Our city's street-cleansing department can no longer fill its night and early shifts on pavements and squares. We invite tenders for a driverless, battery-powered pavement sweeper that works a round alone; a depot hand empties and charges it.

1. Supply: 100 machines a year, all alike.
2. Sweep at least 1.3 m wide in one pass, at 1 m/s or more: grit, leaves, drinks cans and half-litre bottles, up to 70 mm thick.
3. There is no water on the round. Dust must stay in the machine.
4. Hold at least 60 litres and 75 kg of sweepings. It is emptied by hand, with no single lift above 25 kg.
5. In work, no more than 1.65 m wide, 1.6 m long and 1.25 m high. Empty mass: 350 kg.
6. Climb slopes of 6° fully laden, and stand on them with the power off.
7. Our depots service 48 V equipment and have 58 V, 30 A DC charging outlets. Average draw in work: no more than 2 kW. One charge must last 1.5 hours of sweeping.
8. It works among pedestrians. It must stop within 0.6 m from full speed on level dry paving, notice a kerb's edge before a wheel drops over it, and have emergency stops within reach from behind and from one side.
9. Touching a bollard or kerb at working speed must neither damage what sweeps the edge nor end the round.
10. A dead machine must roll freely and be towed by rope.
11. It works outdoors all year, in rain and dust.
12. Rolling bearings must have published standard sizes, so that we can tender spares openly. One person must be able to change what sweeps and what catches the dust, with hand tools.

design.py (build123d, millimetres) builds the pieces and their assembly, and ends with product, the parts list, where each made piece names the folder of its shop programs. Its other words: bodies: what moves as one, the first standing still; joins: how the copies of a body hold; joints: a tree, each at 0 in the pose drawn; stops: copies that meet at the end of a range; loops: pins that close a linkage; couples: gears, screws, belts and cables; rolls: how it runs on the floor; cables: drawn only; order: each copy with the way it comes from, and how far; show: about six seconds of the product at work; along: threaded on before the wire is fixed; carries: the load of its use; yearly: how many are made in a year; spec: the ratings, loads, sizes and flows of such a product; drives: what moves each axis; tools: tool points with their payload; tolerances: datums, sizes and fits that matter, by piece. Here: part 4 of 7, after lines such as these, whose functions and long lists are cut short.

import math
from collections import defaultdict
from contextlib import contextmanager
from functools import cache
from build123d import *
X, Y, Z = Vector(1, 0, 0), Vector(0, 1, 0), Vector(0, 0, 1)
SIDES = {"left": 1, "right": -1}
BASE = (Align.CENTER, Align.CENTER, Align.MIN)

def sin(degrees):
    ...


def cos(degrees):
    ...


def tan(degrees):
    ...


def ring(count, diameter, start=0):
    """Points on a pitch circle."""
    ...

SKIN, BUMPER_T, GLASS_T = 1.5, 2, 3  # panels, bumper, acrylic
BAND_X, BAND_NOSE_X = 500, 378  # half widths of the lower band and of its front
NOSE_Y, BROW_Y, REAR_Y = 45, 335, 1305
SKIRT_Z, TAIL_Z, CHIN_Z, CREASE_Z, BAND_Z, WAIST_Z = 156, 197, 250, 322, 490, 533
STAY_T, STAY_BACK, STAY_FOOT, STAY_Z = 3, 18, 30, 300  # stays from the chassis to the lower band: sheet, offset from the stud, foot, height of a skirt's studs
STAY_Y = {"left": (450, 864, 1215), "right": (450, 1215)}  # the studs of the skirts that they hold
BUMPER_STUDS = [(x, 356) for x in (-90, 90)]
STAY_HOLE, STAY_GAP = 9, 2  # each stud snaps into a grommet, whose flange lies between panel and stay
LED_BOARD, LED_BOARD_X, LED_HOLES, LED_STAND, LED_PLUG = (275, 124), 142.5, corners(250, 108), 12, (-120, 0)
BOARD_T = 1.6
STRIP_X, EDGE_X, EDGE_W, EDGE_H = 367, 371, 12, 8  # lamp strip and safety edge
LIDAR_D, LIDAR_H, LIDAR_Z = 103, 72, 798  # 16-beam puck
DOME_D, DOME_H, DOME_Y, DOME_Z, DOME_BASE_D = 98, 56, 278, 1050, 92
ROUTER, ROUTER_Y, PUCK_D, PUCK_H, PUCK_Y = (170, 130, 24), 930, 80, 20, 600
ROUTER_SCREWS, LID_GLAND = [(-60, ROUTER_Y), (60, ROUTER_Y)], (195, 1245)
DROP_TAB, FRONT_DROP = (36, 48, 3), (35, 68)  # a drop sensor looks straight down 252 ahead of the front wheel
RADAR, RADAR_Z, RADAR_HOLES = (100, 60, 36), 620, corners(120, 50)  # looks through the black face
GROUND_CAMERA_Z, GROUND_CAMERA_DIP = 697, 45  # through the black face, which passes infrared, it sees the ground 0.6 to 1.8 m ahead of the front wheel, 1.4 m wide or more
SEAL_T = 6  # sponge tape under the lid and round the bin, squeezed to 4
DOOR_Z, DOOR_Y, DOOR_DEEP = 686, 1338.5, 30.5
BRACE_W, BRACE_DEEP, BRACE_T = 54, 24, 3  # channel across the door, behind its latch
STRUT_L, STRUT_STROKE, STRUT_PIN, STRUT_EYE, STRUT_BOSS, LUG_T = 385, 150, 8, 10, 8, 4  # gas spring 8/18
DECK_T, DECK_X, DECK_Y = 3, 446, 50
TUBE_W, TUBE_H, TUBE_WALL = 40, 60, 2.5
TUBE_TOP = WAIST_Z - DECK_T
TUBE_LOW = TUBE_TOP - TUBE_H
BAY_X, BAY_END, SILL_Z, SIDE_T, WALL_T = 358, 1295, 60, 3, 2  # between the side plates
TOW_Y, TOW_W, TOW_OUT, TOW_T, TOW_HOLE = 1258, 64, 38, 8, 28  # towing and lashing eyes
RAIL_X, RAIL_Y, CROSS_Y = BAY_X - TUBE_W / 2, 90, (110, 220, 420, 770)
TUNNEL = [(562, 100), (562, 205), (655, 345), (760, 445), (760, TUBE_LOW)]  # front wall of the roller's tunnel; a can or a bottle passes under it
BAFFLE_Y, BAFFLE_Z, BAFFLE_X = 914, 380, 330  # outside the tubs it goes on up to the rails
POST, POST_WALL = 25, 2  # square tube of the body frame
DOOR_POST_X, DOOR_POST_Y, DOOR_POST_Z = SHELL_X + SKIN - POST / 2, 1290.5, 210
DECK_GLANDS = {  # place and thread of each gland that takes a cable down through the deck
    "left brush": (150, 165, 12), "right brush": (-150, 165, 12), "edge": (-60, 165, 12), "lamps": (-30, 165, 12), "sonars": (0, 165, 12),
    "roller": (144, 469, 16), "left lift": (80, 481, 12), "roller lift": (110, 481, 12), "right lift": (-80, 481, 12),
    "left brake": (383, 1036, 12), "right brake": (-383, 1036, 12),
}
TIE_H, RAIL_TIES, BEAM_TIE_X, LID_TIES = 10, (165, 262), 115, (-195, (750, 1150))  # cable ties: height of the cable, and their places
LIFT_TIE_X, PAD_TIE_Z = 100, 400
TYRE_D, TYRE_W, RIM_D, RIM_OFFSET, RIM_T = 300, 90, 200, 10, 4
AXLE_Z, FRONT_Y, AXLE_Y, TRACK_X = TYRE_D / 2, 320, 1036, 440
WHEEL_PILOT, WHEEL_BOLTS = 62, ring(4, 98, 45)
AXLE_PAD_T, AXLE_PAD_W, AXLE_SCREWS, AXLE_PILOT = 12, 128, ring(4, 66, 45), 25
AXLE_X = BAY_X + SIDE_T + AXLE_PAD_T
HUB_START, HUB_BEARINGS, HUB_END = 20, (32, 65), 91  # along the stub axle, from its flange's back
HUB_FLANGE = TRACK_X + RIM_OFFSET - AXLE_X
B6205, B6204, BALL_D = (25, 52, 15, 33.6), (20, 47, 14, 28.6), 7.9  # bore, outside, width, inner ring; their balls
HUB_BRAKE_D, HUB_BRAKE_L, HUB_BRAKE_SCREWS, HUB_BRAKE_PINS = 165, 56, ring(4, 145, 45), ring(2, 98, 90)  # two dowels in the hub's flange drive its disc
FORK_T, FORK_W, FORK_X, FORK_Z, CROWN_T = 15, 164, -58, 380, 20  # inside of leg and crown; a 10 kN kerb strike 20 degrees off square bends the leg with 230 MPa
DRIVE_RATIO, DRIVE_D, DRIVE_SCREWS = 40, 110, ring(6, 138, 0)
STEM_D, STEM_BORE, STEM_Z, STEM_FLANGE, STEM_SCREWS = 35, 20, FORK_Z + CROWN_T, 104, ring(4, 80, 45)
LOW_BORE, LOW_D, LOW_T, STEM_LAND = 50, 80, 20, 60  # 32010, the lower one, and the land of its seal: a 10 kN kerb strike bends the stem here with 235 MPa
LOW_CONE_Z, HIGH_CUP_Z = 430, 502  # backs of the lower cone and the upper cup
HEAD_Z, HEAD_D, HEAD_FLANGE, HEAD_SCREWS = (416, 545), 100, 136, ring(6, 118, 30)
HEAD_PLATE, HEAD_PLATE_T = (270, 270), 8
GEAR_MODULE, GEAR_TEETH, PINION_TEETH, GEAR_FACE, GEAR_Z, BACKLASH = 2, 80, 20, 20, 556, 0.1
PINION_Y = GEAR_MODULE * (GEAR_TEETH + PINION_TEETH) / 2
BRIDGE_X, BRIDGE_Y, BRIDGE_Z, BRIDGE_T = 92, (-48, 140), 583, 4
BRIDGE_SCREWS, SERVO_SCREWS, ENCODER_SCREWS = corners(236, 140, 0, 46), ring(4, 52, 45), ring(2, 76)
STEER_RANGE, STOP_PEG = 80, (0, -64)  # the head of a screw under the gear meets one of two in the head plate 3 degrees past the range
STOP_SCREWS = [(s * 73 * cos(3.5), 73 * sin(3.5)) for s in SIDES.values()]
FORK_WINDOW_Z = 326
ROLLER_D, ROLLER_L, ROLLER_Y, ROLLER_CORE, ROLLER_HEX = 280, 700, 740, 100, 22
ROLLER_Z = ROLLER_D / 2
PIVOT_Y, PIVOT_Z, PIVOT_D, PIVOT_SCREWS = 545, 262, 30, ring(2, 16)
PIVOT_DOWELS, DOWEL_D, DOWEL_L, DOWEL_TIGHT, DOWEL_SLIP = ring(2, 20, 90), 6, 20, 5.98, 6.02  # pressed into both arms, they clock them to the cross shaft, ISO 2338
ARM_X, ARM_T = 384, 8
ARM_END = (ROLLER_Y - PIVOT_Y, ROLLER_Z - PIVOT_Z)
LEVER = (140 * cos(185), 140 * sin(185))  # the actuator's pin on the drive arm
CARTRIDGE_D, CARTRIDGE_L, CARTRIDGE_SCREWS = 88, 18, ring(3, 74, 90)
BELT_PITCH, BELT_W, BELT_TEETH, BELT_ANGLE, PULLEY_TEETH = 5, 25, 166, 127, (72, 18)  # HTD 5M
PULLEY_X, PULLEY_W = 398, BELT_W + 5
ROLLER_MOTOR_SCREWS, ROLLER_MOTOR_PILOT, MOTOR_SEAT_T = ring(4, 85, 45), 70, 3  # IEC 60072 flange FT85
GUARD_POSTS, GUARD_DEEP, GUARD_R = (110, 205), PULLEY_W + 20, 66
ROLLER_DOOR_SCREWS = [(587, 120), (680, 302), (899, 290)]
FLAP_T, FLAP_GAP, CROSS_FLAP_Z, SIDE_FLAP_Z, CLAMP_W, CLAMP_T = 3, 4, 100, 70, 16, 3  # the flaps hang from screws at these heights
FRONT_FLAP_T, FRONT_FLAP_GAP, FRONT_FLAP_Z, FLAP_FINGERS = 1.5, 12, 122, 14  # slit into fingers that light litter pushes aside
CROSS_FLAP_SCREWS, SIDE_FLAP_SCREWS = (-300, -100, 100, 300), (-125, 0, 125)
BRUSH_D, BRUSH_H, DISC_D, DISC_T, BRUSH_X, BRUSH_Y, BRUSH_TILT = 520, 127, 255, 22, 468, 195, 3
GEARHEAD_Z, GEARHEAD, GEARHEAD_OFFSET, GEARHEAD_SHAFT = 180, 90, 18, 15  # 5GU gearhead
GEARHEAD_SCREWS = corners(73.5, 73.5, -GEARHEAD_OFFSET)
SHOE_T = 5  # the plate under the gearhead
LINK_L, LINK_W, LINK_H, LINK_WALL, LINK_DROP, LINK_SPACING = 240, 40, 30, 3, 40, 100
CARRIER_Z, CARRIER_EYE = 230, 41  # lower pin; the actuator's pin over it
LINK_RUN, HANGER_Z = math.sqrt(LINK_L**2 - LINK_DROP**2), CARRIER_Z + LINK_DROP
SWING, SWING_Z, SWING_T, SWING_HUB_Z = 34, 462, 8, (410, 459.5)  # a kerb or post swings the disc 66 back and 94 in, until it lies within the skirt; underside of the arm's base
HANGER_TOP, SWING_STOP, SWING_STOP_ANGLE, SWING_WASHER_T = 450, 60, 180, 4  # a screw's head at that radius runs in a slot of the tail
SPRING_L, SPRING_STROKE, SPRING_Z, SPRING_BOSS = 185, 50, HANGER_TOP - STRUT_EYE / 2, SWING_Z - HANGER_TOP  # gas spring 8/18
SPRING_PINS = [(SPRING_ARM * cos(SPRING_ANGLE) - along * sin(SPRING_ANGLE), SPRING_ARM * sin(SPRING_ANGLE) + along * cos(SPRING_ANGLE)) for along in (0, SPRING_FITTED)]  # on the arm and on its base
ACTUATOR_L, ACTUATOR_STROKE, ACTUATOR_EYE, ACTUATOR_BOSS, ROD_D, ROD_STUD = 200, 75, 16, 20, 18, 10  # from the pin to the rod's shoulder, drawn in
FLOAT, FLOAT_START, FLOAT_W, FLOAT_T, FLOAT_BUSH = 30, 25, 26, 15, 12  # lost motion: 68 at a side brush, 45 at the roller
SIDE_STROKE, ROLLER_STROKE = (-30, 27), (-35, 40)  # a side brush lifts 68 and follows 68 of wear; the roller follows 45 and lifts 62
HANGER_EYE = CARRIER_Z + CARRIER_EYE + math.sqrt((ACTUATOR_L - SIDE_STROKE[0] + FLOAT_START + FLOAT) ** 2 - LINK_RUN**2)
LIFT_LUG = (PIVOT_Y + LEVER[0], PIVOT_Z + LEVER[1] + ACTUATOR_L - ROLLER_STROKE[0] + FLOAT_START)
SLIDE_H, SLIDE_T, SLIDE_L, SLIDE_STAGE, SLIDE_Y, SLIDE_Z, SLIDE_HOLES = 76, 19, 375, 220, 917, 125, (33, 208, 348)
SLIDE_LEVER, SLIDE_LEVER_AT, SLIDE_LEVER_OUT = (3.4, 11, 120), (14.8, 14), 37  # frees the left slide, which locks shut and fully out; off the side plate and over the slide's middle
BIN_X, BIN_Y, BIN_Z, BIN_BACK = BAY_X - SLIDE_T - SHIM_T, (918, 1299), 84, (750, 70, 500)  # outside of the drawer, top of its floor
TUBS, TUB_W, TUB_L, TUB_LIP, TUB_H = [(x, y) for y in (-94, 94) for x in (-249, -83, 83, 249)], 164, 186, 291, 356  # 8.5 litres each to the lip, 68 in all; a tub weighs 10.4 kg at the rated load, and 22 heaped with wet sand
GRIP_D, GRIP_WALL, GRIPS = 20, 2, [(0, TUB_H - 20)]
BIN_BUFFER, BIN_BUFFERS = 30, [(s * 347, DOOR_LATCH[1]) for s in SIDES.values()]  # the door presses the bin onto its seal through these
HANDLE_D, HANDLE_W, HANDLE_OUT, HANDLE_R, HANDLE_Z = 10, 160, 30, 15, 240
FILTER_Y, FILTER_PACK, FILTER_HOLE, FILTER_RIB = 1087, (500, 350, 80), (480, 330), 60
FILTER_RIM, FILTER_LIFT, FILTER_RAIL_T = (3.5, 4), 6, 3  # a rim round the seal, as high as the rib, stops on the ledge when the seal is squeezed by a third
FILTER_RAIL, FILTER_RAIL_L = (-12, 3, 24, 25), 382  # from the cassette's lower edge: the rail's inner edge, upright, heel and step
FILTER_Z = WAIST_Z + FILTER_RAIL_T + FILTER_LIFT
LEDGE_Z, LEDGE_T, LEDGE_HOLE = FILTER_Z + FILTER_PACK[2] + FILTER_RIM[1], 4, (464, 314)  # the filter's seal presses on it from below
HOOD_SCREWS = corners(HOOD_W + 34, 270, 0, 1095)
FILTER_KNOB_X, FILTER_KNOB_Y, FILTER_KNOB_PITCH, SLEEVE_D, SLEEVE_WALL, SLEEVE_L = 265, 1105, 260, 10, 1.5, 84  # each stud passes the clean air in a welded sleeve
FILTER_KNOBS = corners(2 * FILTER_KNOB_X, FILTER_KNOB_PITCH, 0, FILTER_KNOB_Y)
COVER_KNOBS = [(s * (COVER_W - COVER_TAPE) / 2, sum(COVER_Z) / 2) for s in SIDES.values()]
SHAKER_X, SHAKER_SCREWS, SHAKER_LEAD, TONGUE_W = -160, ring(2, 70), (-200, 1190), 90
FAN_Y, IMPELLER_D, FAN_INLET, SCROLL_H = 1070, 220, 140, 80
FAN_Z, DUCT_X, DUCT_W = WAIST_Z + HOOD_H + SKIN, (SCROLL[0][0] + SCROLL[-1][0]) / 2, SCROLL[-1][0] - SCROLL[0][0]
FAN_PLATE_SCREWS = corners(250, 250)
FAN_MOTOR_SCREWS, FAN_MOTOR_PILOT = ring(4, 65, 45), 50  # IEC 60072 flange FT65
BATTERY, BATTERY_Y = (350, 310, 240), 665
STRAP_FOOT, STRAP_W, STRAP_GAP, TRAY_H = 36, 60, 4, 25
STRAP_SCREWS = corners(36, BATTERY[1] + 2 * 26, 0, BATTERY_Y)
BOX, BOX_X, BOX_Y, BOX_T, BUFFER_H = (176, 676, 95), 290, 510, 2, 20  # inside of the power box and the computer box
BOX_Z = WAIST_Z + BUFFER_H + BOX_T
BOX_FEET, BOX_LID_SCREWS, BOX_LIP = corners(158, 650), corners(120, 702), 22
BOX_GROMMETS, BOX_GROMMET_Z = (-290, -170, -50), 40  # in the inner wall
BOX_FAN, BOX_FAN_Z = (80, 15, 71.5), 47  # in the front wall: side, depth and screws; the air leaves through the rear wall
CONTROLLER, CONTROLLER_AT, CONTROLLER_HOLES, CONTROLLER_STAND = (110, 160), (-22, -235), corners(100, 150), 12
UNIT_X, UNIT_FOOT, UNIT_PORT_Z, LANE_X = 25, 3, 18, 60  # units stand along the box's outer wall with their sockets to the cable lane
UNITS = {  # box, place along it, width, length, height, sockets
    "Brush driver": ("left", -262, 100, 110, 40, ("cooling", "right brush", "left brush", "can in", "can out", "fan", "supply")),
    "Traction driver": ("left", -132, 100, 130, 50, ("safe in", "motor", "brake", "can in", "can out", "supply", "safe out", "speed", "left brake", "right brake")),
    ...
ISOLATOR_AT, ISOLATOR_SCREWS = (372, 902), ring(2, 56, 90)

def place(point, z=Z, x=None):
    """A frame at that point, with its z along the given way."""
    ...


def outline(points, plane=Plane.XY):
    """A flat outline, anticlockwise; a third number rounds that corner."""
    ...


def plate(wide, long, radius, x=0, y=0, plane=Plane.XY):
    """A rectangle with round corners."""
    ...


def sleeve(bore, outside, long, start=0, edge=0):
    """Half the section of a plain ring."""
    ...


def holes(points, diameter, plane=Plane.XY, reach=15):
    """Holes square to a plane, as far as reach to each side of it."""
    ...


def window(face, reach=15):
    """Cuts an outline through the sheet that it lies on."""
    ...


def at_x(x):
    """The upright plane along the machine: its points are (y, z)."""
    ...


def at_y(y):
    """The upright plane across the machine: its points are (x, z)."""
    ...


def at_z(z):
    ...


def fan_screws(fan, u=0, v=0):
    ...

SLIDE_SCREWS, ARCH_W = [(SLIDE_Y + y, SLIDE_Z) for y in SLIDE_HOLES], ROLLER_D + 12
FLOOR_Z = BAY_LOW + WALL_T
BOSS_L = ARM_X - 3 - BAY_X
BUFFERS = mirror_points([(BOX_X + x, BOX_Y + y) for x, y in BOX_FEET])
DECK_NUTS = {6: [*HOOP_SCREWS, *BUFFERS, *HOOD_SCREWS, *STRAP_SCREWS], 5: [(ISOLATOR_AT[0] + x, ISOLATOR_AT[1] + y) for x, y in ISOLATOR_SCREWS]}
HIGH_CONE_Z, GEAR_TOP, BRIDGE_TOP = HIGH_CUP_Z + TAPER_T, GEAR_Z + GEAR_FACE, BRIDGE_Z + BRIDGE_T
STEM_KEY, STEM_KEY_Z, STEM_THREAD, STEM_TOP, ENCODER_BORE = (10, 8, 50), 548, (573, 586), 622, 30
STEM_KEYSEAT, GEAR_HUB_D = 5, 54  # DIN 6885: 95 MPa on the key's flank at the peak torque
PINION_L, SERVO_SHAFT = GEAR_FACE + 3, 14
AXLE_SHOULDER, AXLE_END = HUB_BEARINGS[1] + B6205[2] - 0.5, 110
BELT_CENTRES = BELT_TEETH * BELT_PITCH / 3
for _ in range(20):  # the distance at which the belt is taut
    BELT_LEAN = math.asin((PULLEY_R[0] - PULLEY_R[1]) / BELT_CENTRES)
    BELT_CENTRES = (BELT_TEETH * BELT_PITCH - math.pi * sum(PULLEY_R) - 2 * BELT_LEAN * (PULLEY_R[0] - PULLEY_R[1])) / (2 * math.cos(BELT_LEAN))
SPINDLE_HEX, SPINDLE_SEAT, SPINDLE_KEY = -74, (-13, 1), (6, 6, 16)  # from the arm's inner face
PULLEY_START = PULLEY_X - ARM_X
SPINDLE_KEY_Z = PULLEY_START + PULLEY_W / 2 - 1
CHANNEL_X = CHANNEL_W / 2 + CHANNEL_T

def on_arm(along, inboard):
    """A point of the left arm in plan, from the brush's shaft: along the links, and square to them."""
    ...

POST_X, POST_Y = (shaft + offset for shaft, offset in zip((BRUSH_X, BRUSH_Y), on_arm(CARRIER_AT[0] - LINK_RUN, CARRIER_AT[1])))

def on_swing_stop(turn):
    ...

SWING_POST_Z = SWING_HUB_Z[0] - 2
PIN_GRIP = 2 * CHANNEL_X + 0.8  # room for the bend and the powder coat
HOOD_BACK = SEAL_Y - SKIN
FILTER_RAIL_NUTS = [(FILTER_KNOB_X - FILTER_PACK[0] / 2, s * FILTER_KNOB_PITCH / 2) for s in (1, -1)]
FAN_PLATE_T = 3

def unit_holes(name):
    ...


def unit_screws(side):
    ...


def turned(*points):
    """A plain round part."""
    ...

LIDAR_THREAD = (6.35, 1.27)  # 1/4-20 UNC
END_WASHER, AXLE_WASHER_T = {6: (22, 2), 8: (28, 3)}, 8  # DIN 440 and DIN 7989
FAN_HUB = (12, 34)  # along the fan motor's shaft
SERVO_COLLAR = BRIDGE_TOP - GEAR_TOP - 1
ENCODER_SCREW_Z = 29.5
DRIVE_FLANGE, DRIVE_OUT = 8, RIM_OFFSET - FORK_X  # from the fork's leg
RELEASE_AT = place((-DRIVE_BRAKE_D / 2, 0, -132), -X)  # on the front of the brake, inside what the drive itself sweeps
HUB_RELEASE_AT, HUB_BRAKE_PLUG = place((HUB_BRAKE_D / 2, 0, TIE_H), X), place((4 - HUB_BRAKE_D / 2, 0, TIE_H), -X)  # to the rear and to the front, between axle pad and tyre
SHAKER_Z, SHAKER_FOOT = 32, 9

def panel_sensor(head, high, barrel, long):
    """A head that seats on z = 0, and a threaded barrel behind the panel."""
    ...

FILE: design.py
@cache
def make_safety_edge():
    with BuildPart() as edge:
        extrude(outline([(-EDGE_W / 2, 0), (EDGE_W / 2, 0), (EDGE_W / 2, EDGE_H, 5), (-EDGE_W / 2, EDGE_H, 5)], at_x(0)), amount=EDGE_X, both=True)
    return edge.part


LIDAR_BAND = (15, 58)


@cache
def make_lidar_housing():
    (low, high), radius = LIDAR_BAND, LIDAR_D / 2
    return turned((LIDAR_THREAD[0] / 2, 0), (radius, 0, 1), (radius, low), (38, low), (38, high), (radius, high), (radius, LIDAR_H, 1), (0, LIDAR_H), (0, 9), (LIDAR_THREAD[0] / 2, 9))


@cache
def make_lidar_window():
    with BuildPart() as pane:
        revolve(sleeve(LIDAR_D - 7, LIDAR_D - 1, LIDAR_BAND[1] - LIDAR_BAND[0], LIDAR_BAND[0]), Axis.Z)
    return pane.part


def antenna(outside, high, crown):
    with BuildPart() as part:
        revolve(outline([(0, -14), (8, -14), (8, 0), (outside / 2, 0), (outside / 2, high, crown), (0, high)], Plane.XZ), Axis.Z)
    return part.part


@cache
def make_dome_antenna():
    return antenna(DOME_D, DOME_H, 44)


@cache
def make_puck_antenna():
    return antenna(PUCK_D, PUCK_H, 7)


@cache
def make_router():
    with BuildPart() as router:
        extrude(plate(*ROUTER[:2], 12), amount=ROUTER[2])
        fillet(router.edges().group_by(Axis.Z)[-1], 3)
        holes([(x, y - ROUTER_Y) for x, y in ROUTER_SCREWS], 4, reach=9)
    return router.part


@cache
def make_stop_button_body():
    return turned((0, -45), (10, -45), (10, -13), (11, -13), (11, 0), (14.75, 0), (14.75, 11), (0, 11))


@cache
def make_stop_button_head():
    with BuildPart() as head:
        revolve(outline([(0, 11), (9, 11), (9, 20), (20, 22), (20, 39, 9), (0, 39)], Plane.XZ), Axis.Z)
    return head.part


@cache
def make_charge_socket():
    with BuildPart() as socket:
        add(panel_sensor(34, 12, 22, 16))
        holes([(0, 0)], 22, at_z(12), 9)
    return socket.part


@cache
def make_buzzer():
    with BuildPart() as buzzer:
        add(panel_sensor(30, 12, 22, 16))
        holes(ring(6, 10), 2.5, at_z(12), 3)
    return buzzer.part


@cache
def make_reset_button():
    with BuildPart() as button:
        add(panel_sensor(29, 6, 22, 16))
        Cylinder(9, 9, align=BASE)
    return button.part


@cache
def make_key_switch():
    with BuildPart() as switch:
        add(panel_sensor(29, 8, 22, 16))
        extrude(outline([(-4, 8), (4, 8), (11, 16, 4), (11, 32, 6), (-11, 32, 6), (-11, 16, 4)], at_y(0)), amount=1.2, both=True)  # its key
    return switch.part


@cache
def make_charge_gauge():
    with BuildPart() as gauge:
        add(panel_sensor(40, 6, 22, 16))
        window(plate(26, 12, 1, plane=at_z(6)), 0.8)
    return gauge.part


@cache
def make_door_switch():
    return panel_sensor(22, 1.2, 16, 16)


@cache
def make_door_magnet():
    return turned((0, 0), (14, 0), (14, 3), (10, 3), (10, 26, 1), (0, 26))


@cache
def make_safety_radar():  # about the face of its flange that lies on the standoffs; it looks toward +z
    wide, high, deep = RADAR
    with BuildPart() as radar:
        extrude(plate(wide + 30, high, 4), amount=-BOARD_T)
        extrude(plate(wide, high, 4, plane=at_z(LED_STAND - 1)), amount=-deep)
        holes(RADAR_HOLES, 3.2)
    return radar.part


@cache
def make_ground_camera():  # placed as the radar; its lens and its two emitters look down from a slanted face
    wide, high, deep = RADAR
    front, brow, root = LED_STAND - 1, high / 2 - 6, 26
    slant = Plane((0, brow, front), X, Vector(0, -sin(GROUND_CAMERA_DIP), cos(GROUND_CAMERA_DIP)))
    with BuildPart() as camera:
        extrude(plate(wide + 30, high, 4), amount=-BOARD_T)
        extrude(plate(wide, high, 4, plane=at_z(front)), amount=-deep)
        extrude(outline([(brow, front), (brow - root / tan(GROUND_CAMERA_DIP), front - root), (2 - high / 2, front)], at_x(0)), amount=wide / 2 - 6, both=True, mode=Mode.SUBTRACT)
        holes([(x, -15) for x in (-22, 0, 22)], 12, slant, 1)
        holes(RADAR_HOLES, 3.2)
    return camera.part


# ---------------------------------------------------------------- putting it together: each copy's place, its body, its joins and its step

at, bodies, joins, order = defaultdict(list), defaultdict(list, frame=[]), [], []
joints, stops, loops, couples, drives, fasteners = [], [], [], [], [], {}
open_groups = [(order, "frame")]


def put(pieces, places, way=1, travel=60, body=None, **how):
    """One step. Several pieces are the parts of one unit; way is a direction, or +1 or -1 for the z of the place itself. Gives the copies' names."""
    pieces = pieces if isinstance(pieces, tuple) else (pieces,)
    steps, usual = open_groups[-1]
    names = []
    for spot in places if isinstance(places, list) else [places]:
        for k, piece in enumerate(pieces):
            at[piece].append(spot[k] if isinstance(spot, tuple) else spot)
            names.append(f"{piece}-{len(at[piece])}")
            bodies[(body[k] if isinstance(body, tuple) else body) or usual].append(names[-1])
        first = at[pieces[0]][-1]
        step = how or {"from": [round(v, 6) for v in (way if isinstance(way, Vector) else Plane(first).z_dir * way)], "travel": travel}
        if len(names) > len(pieces) == 1 and step.items() <= steps[-1].items():
            steps[-1]["put"].append(names[-1])
        else:
            steps.append({"put": names[-len(pieces):], **step})
    return names if isinstance(places, list) or len(pieces) > 1 else names[0]


@contextmanager
def aside(name, way, travel=0, body=None):
    """What is put inside is built on the bench first, and goes in as one; way may be a path."""
    steps = []
    open_groups.append((steps, body or open_groups[-1][1]))
    yield
    open_groups.pop()
    move = {"path": way} if isinstance(way, list) else {"from": [round(v, 6) for v in way], "travel": travel}
    open_groups[-1][0].extend([{"group": name, "steps": steps}, {"put": [f"@{name}"], **move}])


def join(kind, copy, *others):
    joins.extend([copy, other, kind] for other in others)


def spots(frame, points, z=0, flip=False):
    """Places on a frame's face; flipped ones look the other way."""
    return [frame * Pos(x, y, z) * Rot(180 * flip, 0, 0) for x, y in points]


def screw(kind, size, long, places, body=None, **how):
    name = f"{kind} M{size}x{long}"
    fasteners[name] = (kind, size, long)
    return put(name, places, travel=long + 6, body=body, **how)


def end_screw(size, frame, body=None):
    """A washer and a locked screw that hold what sits on a shaft's end; a key or a hexagon takes the torque."""
    put(f"End washer M{size}", frame, travel=20, body=body)
    screw("Locking screw", size, 2 * size, frame * Pos(0, 0, END_WASHER[size][1]), body)


def panel_mount(pieces, frame, panel, nut_name, travel=50):
    """A threaded body that goes in from outside, and its nut behind the panel."""
    names = put(pieces, frame)
    put(nut_name, frame * Pos(0, 0, -panel) * Rot(180, 0, 0), travel=travel)
    return names


def cable_gland(frame, panel, size=12):
    panel_mount(f"Cable gland M{size}", frame, panel, f"Gland nut M{size}", 20)


def cable_ties(places, holder):
    join("glue", holder, *put("Cable tie", places, travel=15))


def weld_boss(piece, frame, holder):
    """Gives the boss's face, where a shoulder screw seats."""
    join("weld", holder, put(piece, frame, travel=15))
    return frame * Pos(0, 0, {"Actuator boss": ACTUATOR_BOSS, "Spring boss": SPRING_BOSS}.get(piece, STRUT_BOSS))


def clinch(piece, places, sheet, way=1):
    join("press", sheet, *put(piece, places, way, 20))


def flap_nuts(frame, screws, sheet):
    clinch("Clinch nut M5", spots(frame, [(x, 0) for x in screws], -WALL_T, True), sheet)


def joint(name, kind, on, moves, frame, **more):
    joints.append({"name": name, "type": kind, "on": on, "moves": moves, "at": tuple(frame.position), "axis": tuple(Plane(frame).z_dir), **more})


def drive(name, by, rated, peak, speed, **more):
    drives.append({"joint": name, "by": list(by), "rated": rated, "peak": peak, "speed": speed, **more})


def upright(x, y, z, s=1):
    """A frame whose z points to side s, and whose x points to the rear."""
    return place((x, y, z), X * s, Y)


def strut(name, pieces, low, high, across_, on, to, rod_range, **how):
    """A push rod between two pins: its tube swings on one body, and its rod closes the loop at the other."""
    along = (high - low).normalized()
    frames = tuple(place(p, along, across_.cross(along)) for p in (low, high))
    names = put(pieces, frames, body=(f"{name} tube", f"{name} rod"), **how)
    joint(f"{name} swing", "hinge", on, f"{name} tube", place(low, across_))
    joint(name, "slide", f"{name} tube", f"{name} rod", frames[0], **rod_range)
    loops.append({"between": [f"{name} rod", to], "at": tuple(high), "axis": tuple(across_)})
    return names


def on_swing(s, z):
    """Where a plate of a side brush's swing lies, with its underside at z."""
    return Pos(s * POST_X, POST_Y, z + SWING_T / 2) * Rot(0, 90 - 90 * s, 0)


def spring_pins(s, z):
    return [Vector(s * (POST_X + x), POST_Y + y, z) for x, y in SPRING_PINS]


def drop_sensor(frame):
    put("Sensor nut", frame * Pos(0, 0, -DROP_TAB[2]) * Rot(180, 0, 0), Plane(frame).y_dir, 40)
    put("Drop sensor", frame)


GROMMETS = defaultdict(list)


def stud_grommets(panel, places, holders):
    for spot, holder in zip(places, holders):
        GROMMETS[panel].append(put("Stud grommet", spot, travel=20))
        join("snap", holder, GROMMETS[panel][-1])


def panel_studs(panel, places, sheet):
    """Studs clinched in a panel, which snap into its grommets."""
    for stud, grommet_name in zip(put("Panel stud", places, travel=20), GROMMETS[panel]):
        join("press", sheet, stud)
        join("snap", stud, grommet_name)


ACTUATOR, ON_DECK = ("Actuator housing", "Actuator rod"), Pos(0, 0, WAIST_Z)

# Screws that have no locking patch, serrations or nylon ring get medium threadlocker, which is not drawn

# Chassis: MIG welded
mid = TUBE_LOW + TUBE_H / 2
rear_member = put("Rear member", place((POST / 2 - DOOR_POST_X, BAY_END - TUBE_W / 2, mid), X, Y), Z)
rails = put("Rail", [place((s * RAIL_X, RAIL_Y, mid), Y, X) for s in SIDES.values()], Z, 80)
members = put("Cross member", [place((TUBE_W - BAY_X, y, mid), X, Y) for y in CROSS_Y], Z, 80)
hinge_post = put("Hinge post", Pos(-DOOR_POST_X, DOOR_POST_Y, DOOR_POST_Z), -X)
latch_post = put("Latch post", Pos(DOOR_POST_X, DOOR_POST_Y, DOOR_POST_Z), X)
join("weld", rear_member, *rails, hinge_post, latch_post)
CROSS_FLAPS = [place((0, y - WALL_T, z), -Y, X) for y, z in ((TUNNEL[0][0], FRONT_FLAP_Z), (BAFFLE_Y, CROSS_FLAP_Z))]
side_plates, bosses, spring_seats, walls, axle_pads = {}, {}, {}, [], []
for (side, s), rail in zip(SIDES.items(), rails):
    join("weld", rail, *members)
    if side == "right":  # tunnel wall and bay floor go between the side plates
        with aside("tunnel wall", -X, 800):
            walls.append(put("Tunnel wall", Location()))
            flap_nuts(CROSS_FLAPS[0], CROSS_FLAP_SCREWS, walls[-1])
        with aside("bay floor", -X, 800):
            walls.append(put("Bay floor", Location()))
            flap_nuts(CROSS_FLAPS[1], CROSS_FLAP_SCREWS, walls[-1])
    with aside(f"{side} side plate", [[s * 20, 0, 0], [0, 0, -500]]):
        side_plates[side] = plate_name = put("Side plate", Pos(s * (BAY_X + SIDE_T / 2) - SIDE_T / 2, 0, 0))
        clinch("Clinch nut M6", [upright(s * BAY_X, y, z, -s) for y, z in ROLLER_DOOR_SCREWS], plate_name)
    bosses[side] = put("Pivot boss", upright(s * BAY_X, PIVOT_Y, PIVOT_Z, s))  # both on one mandrel
    axle_pads.append(put("Axle pad", upright(s * (AXLE_X - AXLE_PAD_T / 2) - AXLE_PAD_T / 2, AXLE_Y, AXLE_Z), X * s))
    join("weld", plate_name, rail, bosses[side], axle_pads[-1])
    join("weld", plate_name, put("Tow eye", Pos(s * (BAY_X + SIDE_T), TOW_Y, FLOOR_Z) * Rot(0, 0, 90 - 90 * s), X * s))
    with aside(f"{side} swing base", -Z, 60):
        base = put("Swing base", on_swing(s, SWING_Z))
        join("weld", base, put("Swing post", Pos(s * POST_X, POST_Y, 0), -1, 20))
        spring_seats[side] = weld_boss("Spring boss", place(spring_pins(s, SWING_Z)[1], -Z), base)
    join("weld", base, rail, members[0])
for wall in walls:
    join("weld", wall, *side_plates.values())
join("weld", walls[0], members[3])
with aside("deck", Z, 60):
    deck = put("Deck", Pos(0, 0, TUBE_TOP))
    for size, points in DECK_NUTS.items():
        clinch(f"Clinch nut M{size}", spots(Location(), points, TUBE_TOP, True), deck)
STEER = Pos(0, FRONT_Y, 0)
join("weld", deck, *rails, *members, rear_member, put("Head plate", STEER * ON_DECK), put("Battery tray", Pos(0, BATTERY_Y, WAIST_Z + WALL_T)))
stays = {side: put("Skirt stay", [Pos(0, y, 0) * Rot(0, 0, 90 - 90 * s) for y in STAY_Y[side]], X * s) for side, s in SIDES.items()}
for side in SIDES:
    for stay in stays[side]:
        join("weld", stay, deck, side_plates[side])
bumper_stays = put("Bumper stay", [Pos(x, 0, 0) for x, _ in BUMPER_STUDS], -Z, 80)
for stay in bumper_stays:
    join("weld", stay, deck, members[0])
DROP_AT = {"front": place((*FRONT_DROP, TUBE_LOW - DROP_TAB[2]), -Z, X)}
join("weld", members[0], put("Drop tab", Pos(DROP_AT["front"].position), -Z, 30))
with aside("lift lug", -Z, 60):
    lug = put("Lift lug", upright(ARM_X, *LIFT_LUG))
    lug_eye = weld_boss("Actuator boss", upright(ARM_X + ARM_T, *LIFT_LUG), lug)
join("weld", lug, deck, stays["left"][0])

for side, s in SIDES.items():
    stud_grommets(side, [upright(s * (BAND_X - STAY_GAP), y, STAY_Z, s) for y in STAY_Y[side]], stays[side])
stud_grommets("bumper", [place((x, STAY_GAP, z), -Y) for x, z in BUMPER_STUDS], bumper_stays)
drop_sensor(DROP_AT["front"])
for x, y, size in DECK_GLANDS.values():
    cable_gland(place((x, y, TUBE_TOP), -Z), DECK_T, size)
for s, rail, along in zip(SIDES.values(), rails, (RAIL_TIES, RAIL_TIES[:1])):
    cable_ties([place((s * RAIL_X, y, TUBE_LOW), -Z, X) for y in along], rail)
cable_ties([place((s * LIFT_TIE_X, CROSS_Y[1], TUBE_LOW), -Z, Y) for s in SIDES.values()], members[1])
for s, pad_name in zip(SIDES.values(), axle_pads):
    cable_ties([place((s * AXLE_X, AXLE_Y, PAD_TIE_Z), X * s, Z)], pad_name)

# Steering: a hollow stem in two taper roller bearings, turned by a servo through 25:1 and 4:1
low_bearing, high_bearing = STEER * Pos(0, 0, LOW_CONE_Z + LOW_T) * Rot(180, 0, 0), STEER * Pos(0, 0, HIGH_CUP_Z)
with aside("steering head", -Z, 140):  # the greased lower cone is laid in its cup, and the seal, pressed flush with the mouth, keeps it there
    head = put("Steering head", STEER)
    join("press", head, put("Lower bearing cup", low_bearing), put("Taper bearing cup", high_bearing))
    put("Lower bearing cone", low_bearing, body="fork")
    join("press", head, put("Stem seal", STEER * Pos(0, 0, HEAD_Z[0]), -1, 30))
screw("Cap screw", 8, 20, spots(STEER, HEAD_SCREWS, WAIST_Z - 12, True))
with aside("fork", -Z, 240, "fork"):
    fork = put("Fork", STEER)
    join("weld", fork, put("Fork crown", STEER))
    join("snap", fork, put("Fork grommet", upright(FORK_X, FRONT_Y, FORK_WINDOW_Z), -1, 30))
    stem = put("Steering stem", STEER)
    screw("Cap screw", 10, 30, spots(STEER, STEM_SCREWS, FORK_Z, True))
join("press", stem, put("Taper bearing cone", high_bearing, Z, 130, "fork"))
put("Stem key", STEER * place((STEM_D / 2 - STEM_KEYSEAT, 0, STEM_KEY_Z), X, Z), body="fork", path=[[8, 0, 0], [0, 0, 110]])
screw("Cap screw", 8, 10, spots(STEER, STOP_SCREWS, WAIST_Z + HEAD_PLATE_T))
with aside("steering gear", Z, 110, "fork"):
    gear = put("Steering gear", STEER)
    screw("Locking screw", 12, 16, spots(STEER, [STOP_PEG], GEAR_Z, True))
put("Stem nut", STEER * Pos(0, 0, GEAR_TOP), body="fork")
SERVO_AT = STEER * Pos(0, PINION_Y, BRIDGE_TOP) * Rot(180, 0, 0)
with aside("steering servo", Z, 100):
    put("Servo bridge", STEER)
    pinion_turn = Rot(0, 0, 180 / PINION_TEETH)
    servo = put(("Servo gearbox", "Servo motor", "Servo shaft"), (SERVO_AT, SERVO_AT, SERVO_AT * pinion_turn), -1, body=("frame", "frame", "pinion"))
    screw("Cap screw", 5, 12, spots(SERVO_AT, SERVO_SCREWS, BRIDGE_T))
    pinion = put("Steering pinion", SERVO_AT * Pos(0, 0, SERVO_COLLAR) * pinion_turn, body="pinion")
    end_screw(6, SERVO_AT * Pos(0, 0, SERVO_COLLAR + PINION_L), "pinion")
screw("Cap screw", 6, 10, spots(STEER, BRIDGE_SCREWS, WAIST_Z + HEAD_PLATE_T + BRIDGE_T))
ENCODER_AT = STEER * Pos(0, 0, BRIDGE_TOP)
put(("Steering encoder body", "Steering encoder shaft"), (ENCODER_AT, ENCODER_AT * Rot(0, 0, -90)), body=("frame", "fork"))
screw("Cap screw", 4, 8, spots(ENCODER_AT, ENCODER_SCREWS, 4))
put("Set screw", ENCODER_AT * place((0, -ENCODER_BORE / 2 - 5.99, ENCODER_SCREW_Z), -Y), travel=15, body="fork")
joint("steer", "hinge", "frame", "fork", STEER * Pos(0, 0, HIGH_CUP_Z), range=[-STEER_RANGE, STEER_RANGE])
joint("steering pinion", "hinge", "frame", "pinion", place(SERVO_AT.position))
couples.append({"follows": "steering pinion", "drive": "steer", "ratio": -GEAR_TEETH / PINION_TEETH, "between": [pinion, gear]})
drive("steer", servo[1:], 100, 200, 60)


def wheel(frame, body):
    """A wheel whose middle lies on the frame, bolted to the flange behind its disc."""
    tyre, rim = put(("Tyre", "Wheel rim"), frame, travel=120, body=body)
    join("glue", tyre, rim)  # vulcanised by the wheel's maker
    screw("Flange bolt", 10, 16, spots(frame, WHEEL_BOLTS, RIM_OFFSET + RIM_T), body)
    return tyre


# Traction: motor, brake, encoder and planetary gearbox pass through the fork's leg
DRIVE_AT = upright(FORK_X, FRONT_Y, AXLE_Z)
traction = put(("Drive gearbox case", "Drive gearbox output", "Drive motor stator", "Drive motor rotor", "Drive brake", "Drive encoder"), DRIVE_AT, travel=200, body=("fork", "front wheel", "fork", "drive rotor", "fork", "fork"))
screw("Cap screw", 8, 20, spots(DRIVE_AT, DRIVE_SCREWS, DRIVE_FLANGE), "fork")
put("Brake release", DRIVE_AT * RELEASE_AT, travel=20, body="fork")
rolling = [["drive", wheel(upright(0, FRONT_Y, AXLE_Z), "front wheel")]]
joint("drive", "hinge", "fork", "front wheel", upright(0, FRONT_Y, AXLE_Z))
joint("drive rotor", "hinge", "fork", "drive rotor", DRIVE_AT)
couples.append({"follows": "drive rotor", "drive": "drive", "ratio": DRIVE_RATIO, "between": [traction[3], traction[1]], "unit": True})
drive("drive", traction[2:4], 94, 240, 450, brake=True)

# Bin: the drawer comes right out of the bay on its slides, of which the left one locks it shut and out until its lever is pressed; each tub is then lifted out by its grip
slides, tubs = {}, []
SLIDE_PARTS = {"left": ("Lock slide outer", "Lock slide middle", "Lock slide inner", "Lock slide lever"), "right": ("Slide outer", "Slide middle", "Slide inner")}
with aside("bin", Y, 420, "bin"):
    drawer = put("Bin drawer", Location())
    bin_back = put("Bin back", Location(), Y)
    handle = put("Bin handle", Pos(0, BIN_Y[1] + WALL_T, HANDLE_Z), Y)
    join("weld", bin_back, drawer, handle)
    join("glue", bin_back, put("Bin seal", Location(), -Y, 400))
    for x, z in BIN_BUFFERS:  # set between two nuts, so that the shut door squeezes each by 1
        with aside(f"bin buffer {x}", Y, 30):
            put("Bin buffer", place((x, DOOR_Y - BRACE_T + 1 - BIN_BUFFER, z), Y))
            put("Buffer nut", place((x, BIN_Y[1] + WALL_T, z), Y), -1, 25)
        put("Buffer nut", place((x, BIN_Y[1], z), -Y, Z), travel=25)
    for side, s in SIDES.items():
        frame, carried = Pos(s * BAY_X, SLIDE_Y, SLIDE_Z) * Rot(0, 90 + 90 * s, 0), ("frame", f"{side} slide", "bin", "bin")
        put("Slide shim", frame * Pos(SLIDE_T, 0, 0), X * s, 30)
        slides[side] = put(SLIDE_PARTS[side], frame, body=carried, path=[[0, -SLIDE_LEVER_OUT - 5, 0], [s * 30, 0, 0]])
        screw("Button screw", 6, 10, [upright(s * (BIN_X - WALL_T), y, z, -s) for y, z in SLIDE_SCREWS])
    for k, (x, y) in enumerate(TUBS):
        frame = Pos(x, sum(BIN_Y) / 2 + WALL_T / 2 + y, BIN_Z)
        with aside(f"tub {k + 1}", Z, 430):
            tubs.append(put("Bin tub", frame))
            cheeks = [put("Tub side", frame * Pos((TUB_W - SKIN) / 2, 0, 0), X)]
            grips = put("Tub grip", [frame * place((SKIN - TUB_W / 2, y, z), X) for y, z in GRIPS], -X)
            cheeks.append(put("Tub side", frame * Pos((SKIN - TUB_W) / 2, 0, 0), -X))
            for cheek in cheeks:
                join("weld", cheek, tubs[-1], *grips)
        join("rests", tubs[-1], drawer)
for s in SIDES.values():
    screw("Button screw", 6, 8, [upright(s * (BAY_X + SIDE_T), y, z, s) for y, z in SLIDE_SCREWS])
opened = {"door latch": 90, "door": 90}
for name, on, side, stage in (("left slide", "frame", "left", 0), ("right slide", "frame", "right", 0), ("bin", "left slide", "left", 1)):
    joint(name, "slide", on, name, place((SIDES[side] * (BAY_X - SLIDE_T / 2), SLIDE_Y + SLIDE_L / 2, SLIDE_Z), Y), range=[0, SLIDE_STAGE], after=dict(opened),
          **({"holds_by": slides[side][stage:stage + 2]} if side == "left" else {}))
    stops.extend({"joint": name, "at": end, "between": slides[side][stage:stage + 2]} for end in (0, SLIDE_STAGE))
    opened[name] = SLIDE_STAGE

# Rear wheels: each hub runs on two 6205 bearings, inside a spring brake that is closed whenever the machine stands
HUB_BRAKE_AT = {}
for side, s in SIDES.items():
    axle, body = upright(s * AXLE_X, AXLE_Y, AXLE_Z, s), f"{side} wheel"
    put("Stub axle", axle)
    screw("Cap screw", 8, 20, spots(axle, AXLE_SCREWS, 10))
    HUB_BRAKE_AT[side] = axle
    hub_brake = put(("Hub brake body", "Hub brake disc"), axle, travel=120, body=("frame", body))
    screw("Cap screw", 6, 65, spots(axle, HUB_BRAKE_SCREWS, HUB_BRAKE_L))
    put("Brake release", axle * HUB_RELEASE_AT, travel=20)
    with aside(f"{side} hub", X * s, 110, body):
        hub = put("Wheel hub", axle)
        join("press", hub, *put("Dowel pin", spots(axle, HUB_BRAKE_PINS, HUB_FLANGE - 2 - DOWEL_L), -1, 20))
        for k in (1, 0):
            join("press", hub, put(("Wheel bearing outer", "Wheel bearing inner"), axle * Pos(0, 0, HUB_BEARINGS[k]), -1, 80, (body, "frame"))[0])
            if k:
                put("Hub spacer", axle * Pos(0, 0, HUB_BEARINGS[0] + B6205[2]), -1, body="frame")
        join("snap", hub, put("Hub circlip", axle * Pos(0, 0, HUB_BEARINGS[0] - 2), -1, 30))
        join("press", hub, put("Hub seal", axle * Pos(0, 0, HUB_START + 1), -1, 30))
    put("Axle washer", axle * Pos(0, 0, AXLE_SHOULDER + 0.5), travel=40)
    put("Axle nut", axle * Pos(0, 0, AXLE_SHOULDER + 0.5 + AXLE_WASHER_T), travel=40)
    join("snap", hub, put("Hub cap", axle * Pos(0, 0, HUB_END), body=body))
    rolling.append([body, wheel(upright(s * TRACK_X, AXLE_Y, AXLE_Z, s), body)])
    joint(body, "hinge", "frame", body, upright(s * TRACK_X, AXLE_Y, AXLE_Z), holds_by=hub_brake)


def lift(name, first, second, on, to, stroke, pin_axis, way_out, pulls):
    """An actuator on two shoulder screws; first and second are the bosses' faces. It lowers its brush until the brush motor's current shows the right press, and the slot lets the brush ride up from there."""
    low, high = ((frame * Pos(0, 0, ACTUATOR_EYE / 2)).position for frame in (first, second))
    along = (high - low).normalized()
    frames = tuple(place(p, along, pin_axis.cross(along)) for p in (low, high - along * (FLOAT_START + FLOAT * pulls)))
    housing, rod, slider = (f"{name} {part}" for part in ("tube", "rod", "float"))
    with aside(name, [list(Plane(first).z_dir * ACTUATOR_EYE), way_out], body=rod):
        drive(name, put(ACTUATOR, frames, body=(housing, rod)), 500, 750, 15)
        ends = [put("Float eye", frames[1], travel=20), put("Float bush", place(high - pin_axis * (FLOAT_T / 2), pin_axis), travel=20, body=slider)]
    joint(f"{name} swing", "hinge", on, housing, place(low, pin_axis))
    joint(name, "slide", housing, rod, frames[0], range=list(stroke), after={slider: 0})
    joint(slider, "slide", rod, slider, place(high, -along if pulls else along), range=[0, FLOAT], holds_by="load")
    stops.extend({"joint": slider, "at": end, "between": ends} for end in (0, FLOAT))
    loops.append({"between": [slider, to], "at": tuple(high), "axis": tuple(pin_axis)})
    for frame, body in ((first, on), (second, to)):
        put("Shoulder screw", frame, body=body, path=[list(Plane(frame).z_dir * (ACTUATOR_EYE + 30)), way_out])


def swing_arm(side, along, inboard):
    """The hanger of a side brush's links on its upright post; a damped gas spring holds it out against a stop. Gives the face of the actuator's boss."""
    s, arm = SIDES[side], f"{side} arm"
    post = Pos(s * POST_X, POST_Y, 0)
    with aside(f"{side} hanger", -Z, 70, arm):
        hanger = put("Link hanger", post * place((0, 0, HANGER_Z), Z, Z.cross(along)))
        face = weld_boss("Actuator boss", post * place(inboard * CHANNEL_X + Z * HANGER_EYE, inboard, along), hanger)
        plate_name, hub = put("Swing tail", on_swing(s, HANGER_TOP), Z), put("Swing hub", post)
        join("weld", plate_name, hanger, hub)
        join("weld", hub, hanger)
        join("press", hub, *(put("Pivot bush", post * place((0, 0, z), way), travel=30) for z, way in zip(SWING_HUB_Z, (-Z, Z))))
    foot = post * place((0, 0, SWING_POST_Z), -Z)
    put("Swing washer", foot, travel=20)
    screw("Locking screw", 10, 20, foot * Pos(0, 0, SWING_WASHER_T))
    moving, fixed = spring_pins(s, SPRING_Z)
    strut(f"{side} arm spring", ("Swing spring", "Swing spring rod"), fixed, moving, Z, "frame", arm, {}, way=-Z)
    put("Small shoulder screw", spring_seats[side], travel=35)
    put("Small shoulder screw", place((moving.X, moving.Y, HANGER_TOP), -Z), travel=35, body=arm)
    peg = screw("Locking screw", 10, 16, post * place((s * on_swing_stop(0)[0], on_swing_stop(0)[1], SWING_Z), -Z))  # the spring is pinned at its full length; the arm is then pushed in for this screw
    joint(arm, "hinge", "frame", arm, post * place((0, 0, sum(SWING_HUB_Z) / 2), Z * s), range=[0, SWING])
    stops.extend({"joint": arm, "at": end, "between": [plate_name, peg]} for end in (0, SWING))
    return face


# Side brushes: a gearmotor on a parallelogram, with an actuator across its diagonal. The arm trails from a post ahead of the brush and inboard, so a push from the front or the side folds it
BRUSH_AT = {}
for side, s in SIDES.items():
    along, inboard = (Vector(s * x, y) for x, y in (on_arm(1, 0), on_arm(0, 1)))
    arm, carrier, brush, hanger_eye, pin_axis = f"{side} arm", f"{side} carrier", f"{side} brush", swing_arm(side, along, inboard), along.cross(Z)
    tilted = Pos(s * BRUSH_X, BRUSH_Y, GEARHEAD_Z) * Rot(BRUSH_TILT, 0, 0)
    BRUSH_AT[side] = frame = tilted * Rot(0, 0, 90 - 90 * s)
    post = Vector(s * POST_X, POST_Y)
    pins = {level: (post + Z * (HANGER_Z + up), post + along * LINK_RUN + Z * (CARRIER_Z + up)) for level, up in (("lower", 0), ("upper", LINK_SPACING))}

    def pin(point, body):
        put("Link pin", place(point - inboard * CHANNEL_X, -inboard, along), travel=PIN_GRIP + 8, body=body)
        put("E clip", place(point + inboard * (PIN_GRIP - CHANNEL_X), inboard, Z), -Z, 20, body)

    for level, (root, tip) in pins.items():
        link = f"{side} {level} link"
        with aside(link, (tip - root).normalized(), 60, link):
            tube_name = put("Brush link", place((root + tip) / 2, root - tip, pin_axis), Z)
            join("press", tube_name, *put("Link bush", [place(p + pin_axis * (k * LINK_W / 2), pin_axis * k) for k in (1, -1) for p in (root, tip)], travel=15))
        pin(root, arm)
        joint(link, "hinge", arm, link, place(root, pin_axis))
    with aside(carrier, [list(along * 50), [0, 0, -400]], body=carrier):
        shoe = put("Motor shoe", tilted * Pos(0, 0, -SHOE_T / 2) * Rot(0, 90 - 90 * s, 0))
        clevis = put("Brush carrier", place(pins["lower"][1], Z, pin_axis))
        join("weld", shoe, clevis)
        carrier_eye = weld_boss("Actuator boss", place(pins["lower"][1] + inboard * CHANNEL_X + Z * CARRIER_EYE, inboard, along), clevis)
    for _, tip in pins.values():
        pin(tip, carrier)
    gearmotor = put(("Brush gearhead", "Brush motor", "Brush shaft"), frame, body=(carrier, carrier, brush))
    screw("Locking screw", 6, 16, spots(frame, GEARHEAD_SCREWS, -SHOE_T, True), carrier)
    lift(f"{side} lift", hanger_eye, carrier_eye, arm, carrier, SIDE_STROKE, pin_axis, [0, 0, -450], pulls=True)
    joint(carrier, "hinge", f"{side} lower link", carrier, place(pins["lower"][1], pin_axis))
    loops.append({"between": [f"{side} upper link", carrier], "at": tuple(pins["upper"][1]), "axis": tuple(pin_axis)})
    joint(brush, "hinge", carrier, brush, frame)
    drive(brush, gearmotor[1:], 5.5, 11, 720)


def hang_flap(piece, clamp, frame, screws, thick=FLAP_T):
    put(piece, frame, travel=8)
    put(clamp, frame * Pos(0, 0, thick), travel=8)
    screw("Button screw", 5, 10, spots(frame, [(x, 0) for x in screws], thick + CLAMP_T))


def roller_door(side):
    s = SIDES[side]
    outer = s * (BAY_X + SIDE_T + WALL_T)
    with aside(f"{side} roller door", [[24.5, 0, 0], [0, 0, -330]] if s > 0 else [[-24.5, 0, 0], [0, -30, 0], [-180, 0, 0]]):  # past the rear tyre
        frame = place((outer - s * WALL_T, ROLLER_Y, SIDE_FLAP_Z), -X * s, -Y * s)
        flap_nuts(frame, SIDE_FLAP_SCREWS, put("Roller door", Pos(outer - WALL_T * (s > 0), 0, 0), X * s))
        hang_flap("Side flap", "Side clamp", frame, SIDE_FLAP_SCREWS)
    places = [upright(outer, y, z, s) for y, z in ROLLER_DOOR_SCREWS]
    screw("Button screw", 6, 10, places) if s > 0 else screw("Star knob", 6, 12, places)


def arm_dowels(s, arm):
    join("press", arm, *put("Dowel pin", spots(upright(s * ARM_X, PIVOT_Y, PIVOT_Z, s), PIVOT_DOWELS, ARM_T - DOWEL_L), -1, 20))


def roller_spindle(piece, frame):
    """A spindle in its 6204 bearing, in a cartridge on an arm's inner face."""
    with aside(f"{piece.lower()} bearing", -Plane(frame).z_dir, 60):
        cartridge = put("Bearing cartridge", frame)
        outer, inner = put(("Roller bearing outer", "Roller bearing inner"), frame * Pos(0, 0, SPINDLE_SEAT[0]), -1, 30, ("roller arms", "roller"))
        join("press", cartridge, outer)
        join("snap", cartridge, put("Cartridge circlip", frame * Pos(0, 0, SPINDLE_SEAT[0] - 1.75), -1, 20))
        join("press", inner, put(piece, frame * Rot(0, 0, BELT_ANGLE * Plane(frame).z_dir.X), -1, body="roller"))
    screw("Button screw", 6, 20, spots(frame, CARTRIDGE_SCREWS, ARM_T))


# Roller: two arms on a cross shaft; the left one carries the motor and the 4:1 belt
hang_flap("Front flap", "Cross clamp", CROSS_FLAPS[0], CROSS_FLAP_SCREWS, FRONT_FLAP_T)
hang_flap("Cross flap", "Cross clamp", CROSS_FLAPS[1], CROSS_FLAP_SCREWS)
for side, s in SIDES.items():
    join("press", bosses[side], put("Pivot bush", upright(s * (BAY_X + BOSS_L), PIVOT_Y, PIVOT_Z, s)))
put("Cross shaft", upright(0, PIVOT_Y, PIVOT_Z), travel=800, body="roller arms")
roller_door("left")
ARM = upright(ARM_X, PIVOT_Y, PIVOT_Z)
BELT = ARM * Pos(*ARM_END) * Rot(0, 0, BELT_ANGLE)
ROLLER_MOTOR_AT = BELT * Pos(BELT_CENTRES, 0)
with aside("drive arm", X, 220, "roller arms"):
    drive_arm = put("Drive arm", ARM)
    lever_eye = weld_boss("Actuator boss", ARM * Pos(*LEVER, ARM_T), drive_arm)
    arm_dowels(1, drive_arm)
    roller_spindle("Drive spindle", ARM * Pos(*ARM_END))
    seat = ROLLER_MOTOR_AT * Pos(0, 0, -MOTOR_SEAT_T)
    put("Motor seat", seat, -1, 20)
    roller_motor = put(("Roller motor stator", "Roller motor rotor"), (seat * Rot(0, 0, 90), seat), -1, body=("roller arms", "roller rotor"))
    screw("Button screw", 6, 20, spots(ROLLER_MOTOR_AT, ROLLER_MOTOR_SCREWS, ARM_T))
    put("Pulley spacer", BELT * Pos(0, 0, SPINDLE_SEAT[1]), body="roller")
    put("Spindle key", BELT * place((B6204[0] / 2 - 3.5, 0, SPINDLE_KEY_Z), X, Z), travel=20, body="roller")
    pulleys = []
    for piece, frame, size, body in (("Motor pulley", ROLLER_MOTOR_AT, 6, "roller rotor"), ("Roller pulley", BELT, 8, "roller")):
        pulleys.append(put(piece, frame * Pos(0, 0, PULLEY_START), body=body))
        end_screw(size, frame * Pos(0, 0, PULLEY_START + PULLEY_W), body)
    belt = put("Timing belt", BELT * Pos(0, 0, PULLEY_START + PULLEY_W / 2), in_place="wound")  # an endless belt, walked over the flanges with the motor slid back in its slots
screw("Cap screw", 8, 25, spots(ARM, PIVOT_SCREWS, ARM_T), "roller arms")
put("Guard post", spots(BELT, [(along, 0) for along in GUARD_POSTS], ARM_T), body="roller arms")
put("Belt guard", BELT * Pos(0, 0, ARM_T + GUARD_DEEP), body="roller arms")
screw("Cap screw", 6, 65, spots(BELT, [(along, 0) for along in GUARD_POSTS], ARM_T + GUARD_DEEP + SKIN), "roller arms")
put(("Roller core", "Roller bristles"), upright(0, ROLLER_Y, ROLLER_Z) * Rot(0, 0, BELT_ANGLE), -1, 800, "roller")
roller_door("right")
IDLER = upright(-ARM_X, ROLLER_Y, ROLLER_Z, -1) * Rot(0, 0, 180)
with aside("idler arm", -X, 120, "roller arms"):
    arm_dowels(-1, put("Idler arm", upright(-ARM_X - ARM_T, PIVOT_Y, PIVOT_Z)))
    roller_spindle("Idler spindle", IDLER)
    end_screw(8, IDLER * Pos(0, 0, SPINDLE_SEAT[1]), "roller")
screw("Cap screw", 8, 25, spots(upright(-ARM_X, PIVOT_Y, PIVOT_Z, -1), PIVOT_SCREWS, ARM_T), "roller arms")
joint("roller arms", "hinge", "frame", "roller arms", upright(0, PIVOT_Y, PIVOT_Z))
joint("roller", "hinge", "roller arms", "roller", upright(0, ROLLER_Y, ROLLER_Z))
joint("roller rotor", "hinge", "roller arms", "roller rotor", ROLLER_MOTOR_AT)
couples.append({"follows": "roller rotor", "drive": "roller", "between": pulleys, "belt": belt})
drive("roller", roller_motor, 12, 25, 3600)
lift("roller lift", lug_eye, lever_eye, "frame", "roller arms", ROLLER_STROKE, X, [100, 0, 0], pulls=False)

# Battery, power box and computer box
put("Battery", Pos(0, BATTERY_Y, WAIST_Z + WALL_T))
with aside("battery strap", Z, 270):
    join("glue", put("Battery strap", Pos(0, BATTERY_Y, WAIST_Z)), put("Strap pad", Pos(0, BATTERY_Y, WAIST_Z + WALL_T + BATTERY[2] + STRAP_GAP - SEAL_T), -1, 260))
screw("Flange bolt", 6, 12, spots(ON_DECK, STRAP_SCREWS, WALL_T))
put("Isolator", ON_DECK * Pos(*ISOLATOR_AT))
screw("Cap screw", 5, 12, spots(ON_DECK * Pos(*ISOLATOR_AT), ISOLATOR_SCREWS, 5))
put("Rubber mount", spots(ON_DECK, BUFFERS), travel=30)
BOX_AT = {side: Pos(s * BOX_X, BOX_Y, BOX_Z) for side, s in SIDES.items()}
UNIT_AT = {name: BOX_AT[unit[0]] * Pos(SIDES[unit[0]] * UNIT_X, unit[1]) * Rot(0, 0, 90 + 90 * SIDES[unit[0]]) for name, unit in UNITS.items()}
CONTROLLER_FRAME, GATES = BOX_AT["right"] * Pos(*CONTROLLER_AT, CONTROLLER_STAND - BOX_T), {}
BOX_FAN_AT = {side: BOX_AT[side] * place((s * UNIT_X, -BOX[1] / 2, BOX_FAN_Z), Y, X) for side, s in SIDES.items()}
for (side, s), piece in zip(SIDES.items(), ("Power box", "Computer box")):
    frame = BOX_AT[side]
    with aside(piece.lower(), Z, 60):
        case = put(piece, frame)
        clinch("Clinch nut M4", spots(frame, unit_screws(side), -BOX_T, True) + spots(frame, BOX_LID_SCREWS, BOX[2] - BOX_T, True), case)
        if side == "right":
            clinch("Clinch standoff", spots(CONTROLLER_FRAME, CONTROLLER_HOLES, -CONTROLLER_STAND), case, -1)
        GATES[side] = [frame * place((-s * (BOX[0] / 2 + BOX_T), y, BOX_GROMMET_Z), -X * s, Z) for y in BOX_GROMMETS] + [frame * place((-s * LANE_X, BOX[1] / 2 + BOX_T, BOX_GROMMET_Z), Y, Z)]
        join("snap", case, *put("Box grommet", GATES[side], travel=20))
        clinch("Clinch nut M4", spots(BOX_FAN_AT[side], fan_screws(BOX_FAN), -BOX_T, True), case)
        put("Box fan", BOX_FAN_AT[side], Z, 100)
        screw("Cap screw", 4, 20, spots(BOX_FAN_AT[side], fan_screws(BOX_FAN), BOX_FAN[1]))
    screw("Button screw", 6, 8, spots(frame, BOX_FEET))
    for name in (name for name in UNITS if UNITS[name][0] == side):
        put(name, UNIT_AT[name], travel=110)
        screw("Cap screw", 4, 8, spots(UNIT_AT[name], unit_holes(name), UNIT_FOOT))
    if side == "right":
        put("Controller board", CONTROLLER_FRAME, travel=110)
        screw("Cap screw", 3, 6, spots(CONTROLLER_FRAME, CONTROLLER_HOLES, BOARD_T))
    put("Box lid", frame * Pos(0, 0, BOX[2]))
    screw("Button screw", 4, 8, spots(frame, BOX_LID_SCREWS, BOX[2] + SKIN))

# Filter, shaker and fan. The hood stays on the deck; the filter is changed through the open tail door, once its cover is off and the knobs under the lid have let its rails down
SHAKER_AT = Pos(SHAKER_X, FILTER_Y, LEDGE_Z + LEDGE_T)
filter_rails = []
for side, s in SIDES.items():
    frame = Pos(s * FILTER_PACK[0] / 2, FILTER_KNOB_Y, FILTER_Z) * Rot(0, 0, 90 - 90 * s)
    with aside(f"{side} filter rail", Z, 200):
        rail = put("Filter rail", frame)
        nuts = put("Clinch nut M6", spots(frame, FILTER_RAIL_NUTS, FILTER_RAIL[3] - FILTER_RAIL_T, True), travel=20)
        join("press", rail, *nuts)
        filter_rails += [rail, *nuts]

with aside("filter hood", Z, 200):
    hood = put("Filter hood", Location())
    ledge = put("Filter ledge", Pos(0, FILTER_Y, LEDGE_Z), -1, 100)
    join("weld", hood, ledge)
    for sleeve_name in put("Knob sleeve", spots(Location(), FILTER_KNOBS, LEDGE_Z), travel=SLEEVE_L + 6):
        join("weld", sleeve_name, ledge, hood)
    clinch("Clinch nut M6", [place((x, HOOD_BACK, z), -Y) for x, z in COVER_KNOBS], hood)
    scroll = put("Fan scroll", Pos(0, FAN_Y, FAN_Z))
    with aside("scroll cover", Z, 60):
        cover = put("Scroll cover", Pos(0, FAN_Y, FAN_Z + SCROLL_H))
        clinch("Clinch nut M5", spots(Pos(0, FAN_Y, 0), FAN_PLATE_SCREWS, FAN_Z + SCROLL_H, True), cover)
    join("weld", scroll, hood, cover)
    put("Cable gland M12", Pos(*SHAKER_LEAD, FAN_Z))
    put("Gland nut M12", Pos(*SHAKER_LEAD, FAN_Z - SKIN) * Rot(180, 0, 0), path=[[0, 0, -20], [200, 0, 0], [0, 0, -180]])
    shaker = put(("Shaker motor", "Shaker weight"), (SHAKER_AT, SHAKER_AT * place((0, -0.1, SHAKER_Z), -Y, -Z)), body=("frame", "shaker"), path=[[0, 0, 2], [120, 0, 0], [0, 0, -180]])
    screw("Countersunk screw", 5, 12, spots(SHAKER_AT, SHAKER_SCREWS, 0.4 - LEDGE_T, True))
screw("Flange bolt", 6, 12, spots(ON_DECK, HOOD_SCREWS, SKIN))
joint("shaker", "hinge", "frame", "shaker", at["Shaker weight"][0])
drive("shaker", shaker, 0.1, 0.3, 18000)
join("glue", *put(("Filter frame", "Filter pleats", "Filter seal"), Pos(0, FILTER_Y, FILTER_Z), path=[[0, 0, -FILTER_LIFT], [0, 400, 0]], aside={copy: [0, 0, -FILTER_LIFT] for copy in filter_rails}))  # potted by their maker
screw("Star knob", 6, 160, spots(Location(), FILTER_KNOBS, LEDGE_Z + SLEEVE_L))
with aside("filter cover", Y, 40):
    join("glue", put("Filter cover", Location(), Y), put("Cover seal", Location(), -Y, 20))
screw("Star knob", 6, 12, [place((x, REAR_Y + WALL_T, z), Y) for x, z in COVER_KNOBS])
FAN_PLATE_AT = Pos(0, FAN_Y, FAN_Z + SCROLL_H + WALL_T)
FAN_AT = FAN_PLATE_AT * Pos(0, 0, FAN_PLATE_T) * Rot(180, 0, 0)
with aside("fan", Z, 110):
    put("Fan plate", FAN_PLATE_AT)
    fan_motor = put(("Fan motor stator", "Fan motor rotor"), FAN_AT, -1, body=("frame", "fan"))
    screw("Cap screw", 5, 12, spots(FAN_AT, FAN_MOTOR_SCREWS, FAN_PLATE_T))
    put("Impeller", FAN_AT, body="fan")
    end_screw(6, FAN_AT * Pos(0, 0, FAN_HUB[1]), "fan")
screw("Button screw", 5, 10, spots(FAN_PLATE_AT, FAN_PLATE_SCREWS, FAN_PLATE_T))
joint("fan", "hinge", "frame", "fan", place(FAN_AT.position))
drive("fan", fan_motor, 0.48, 1.2, 18000)
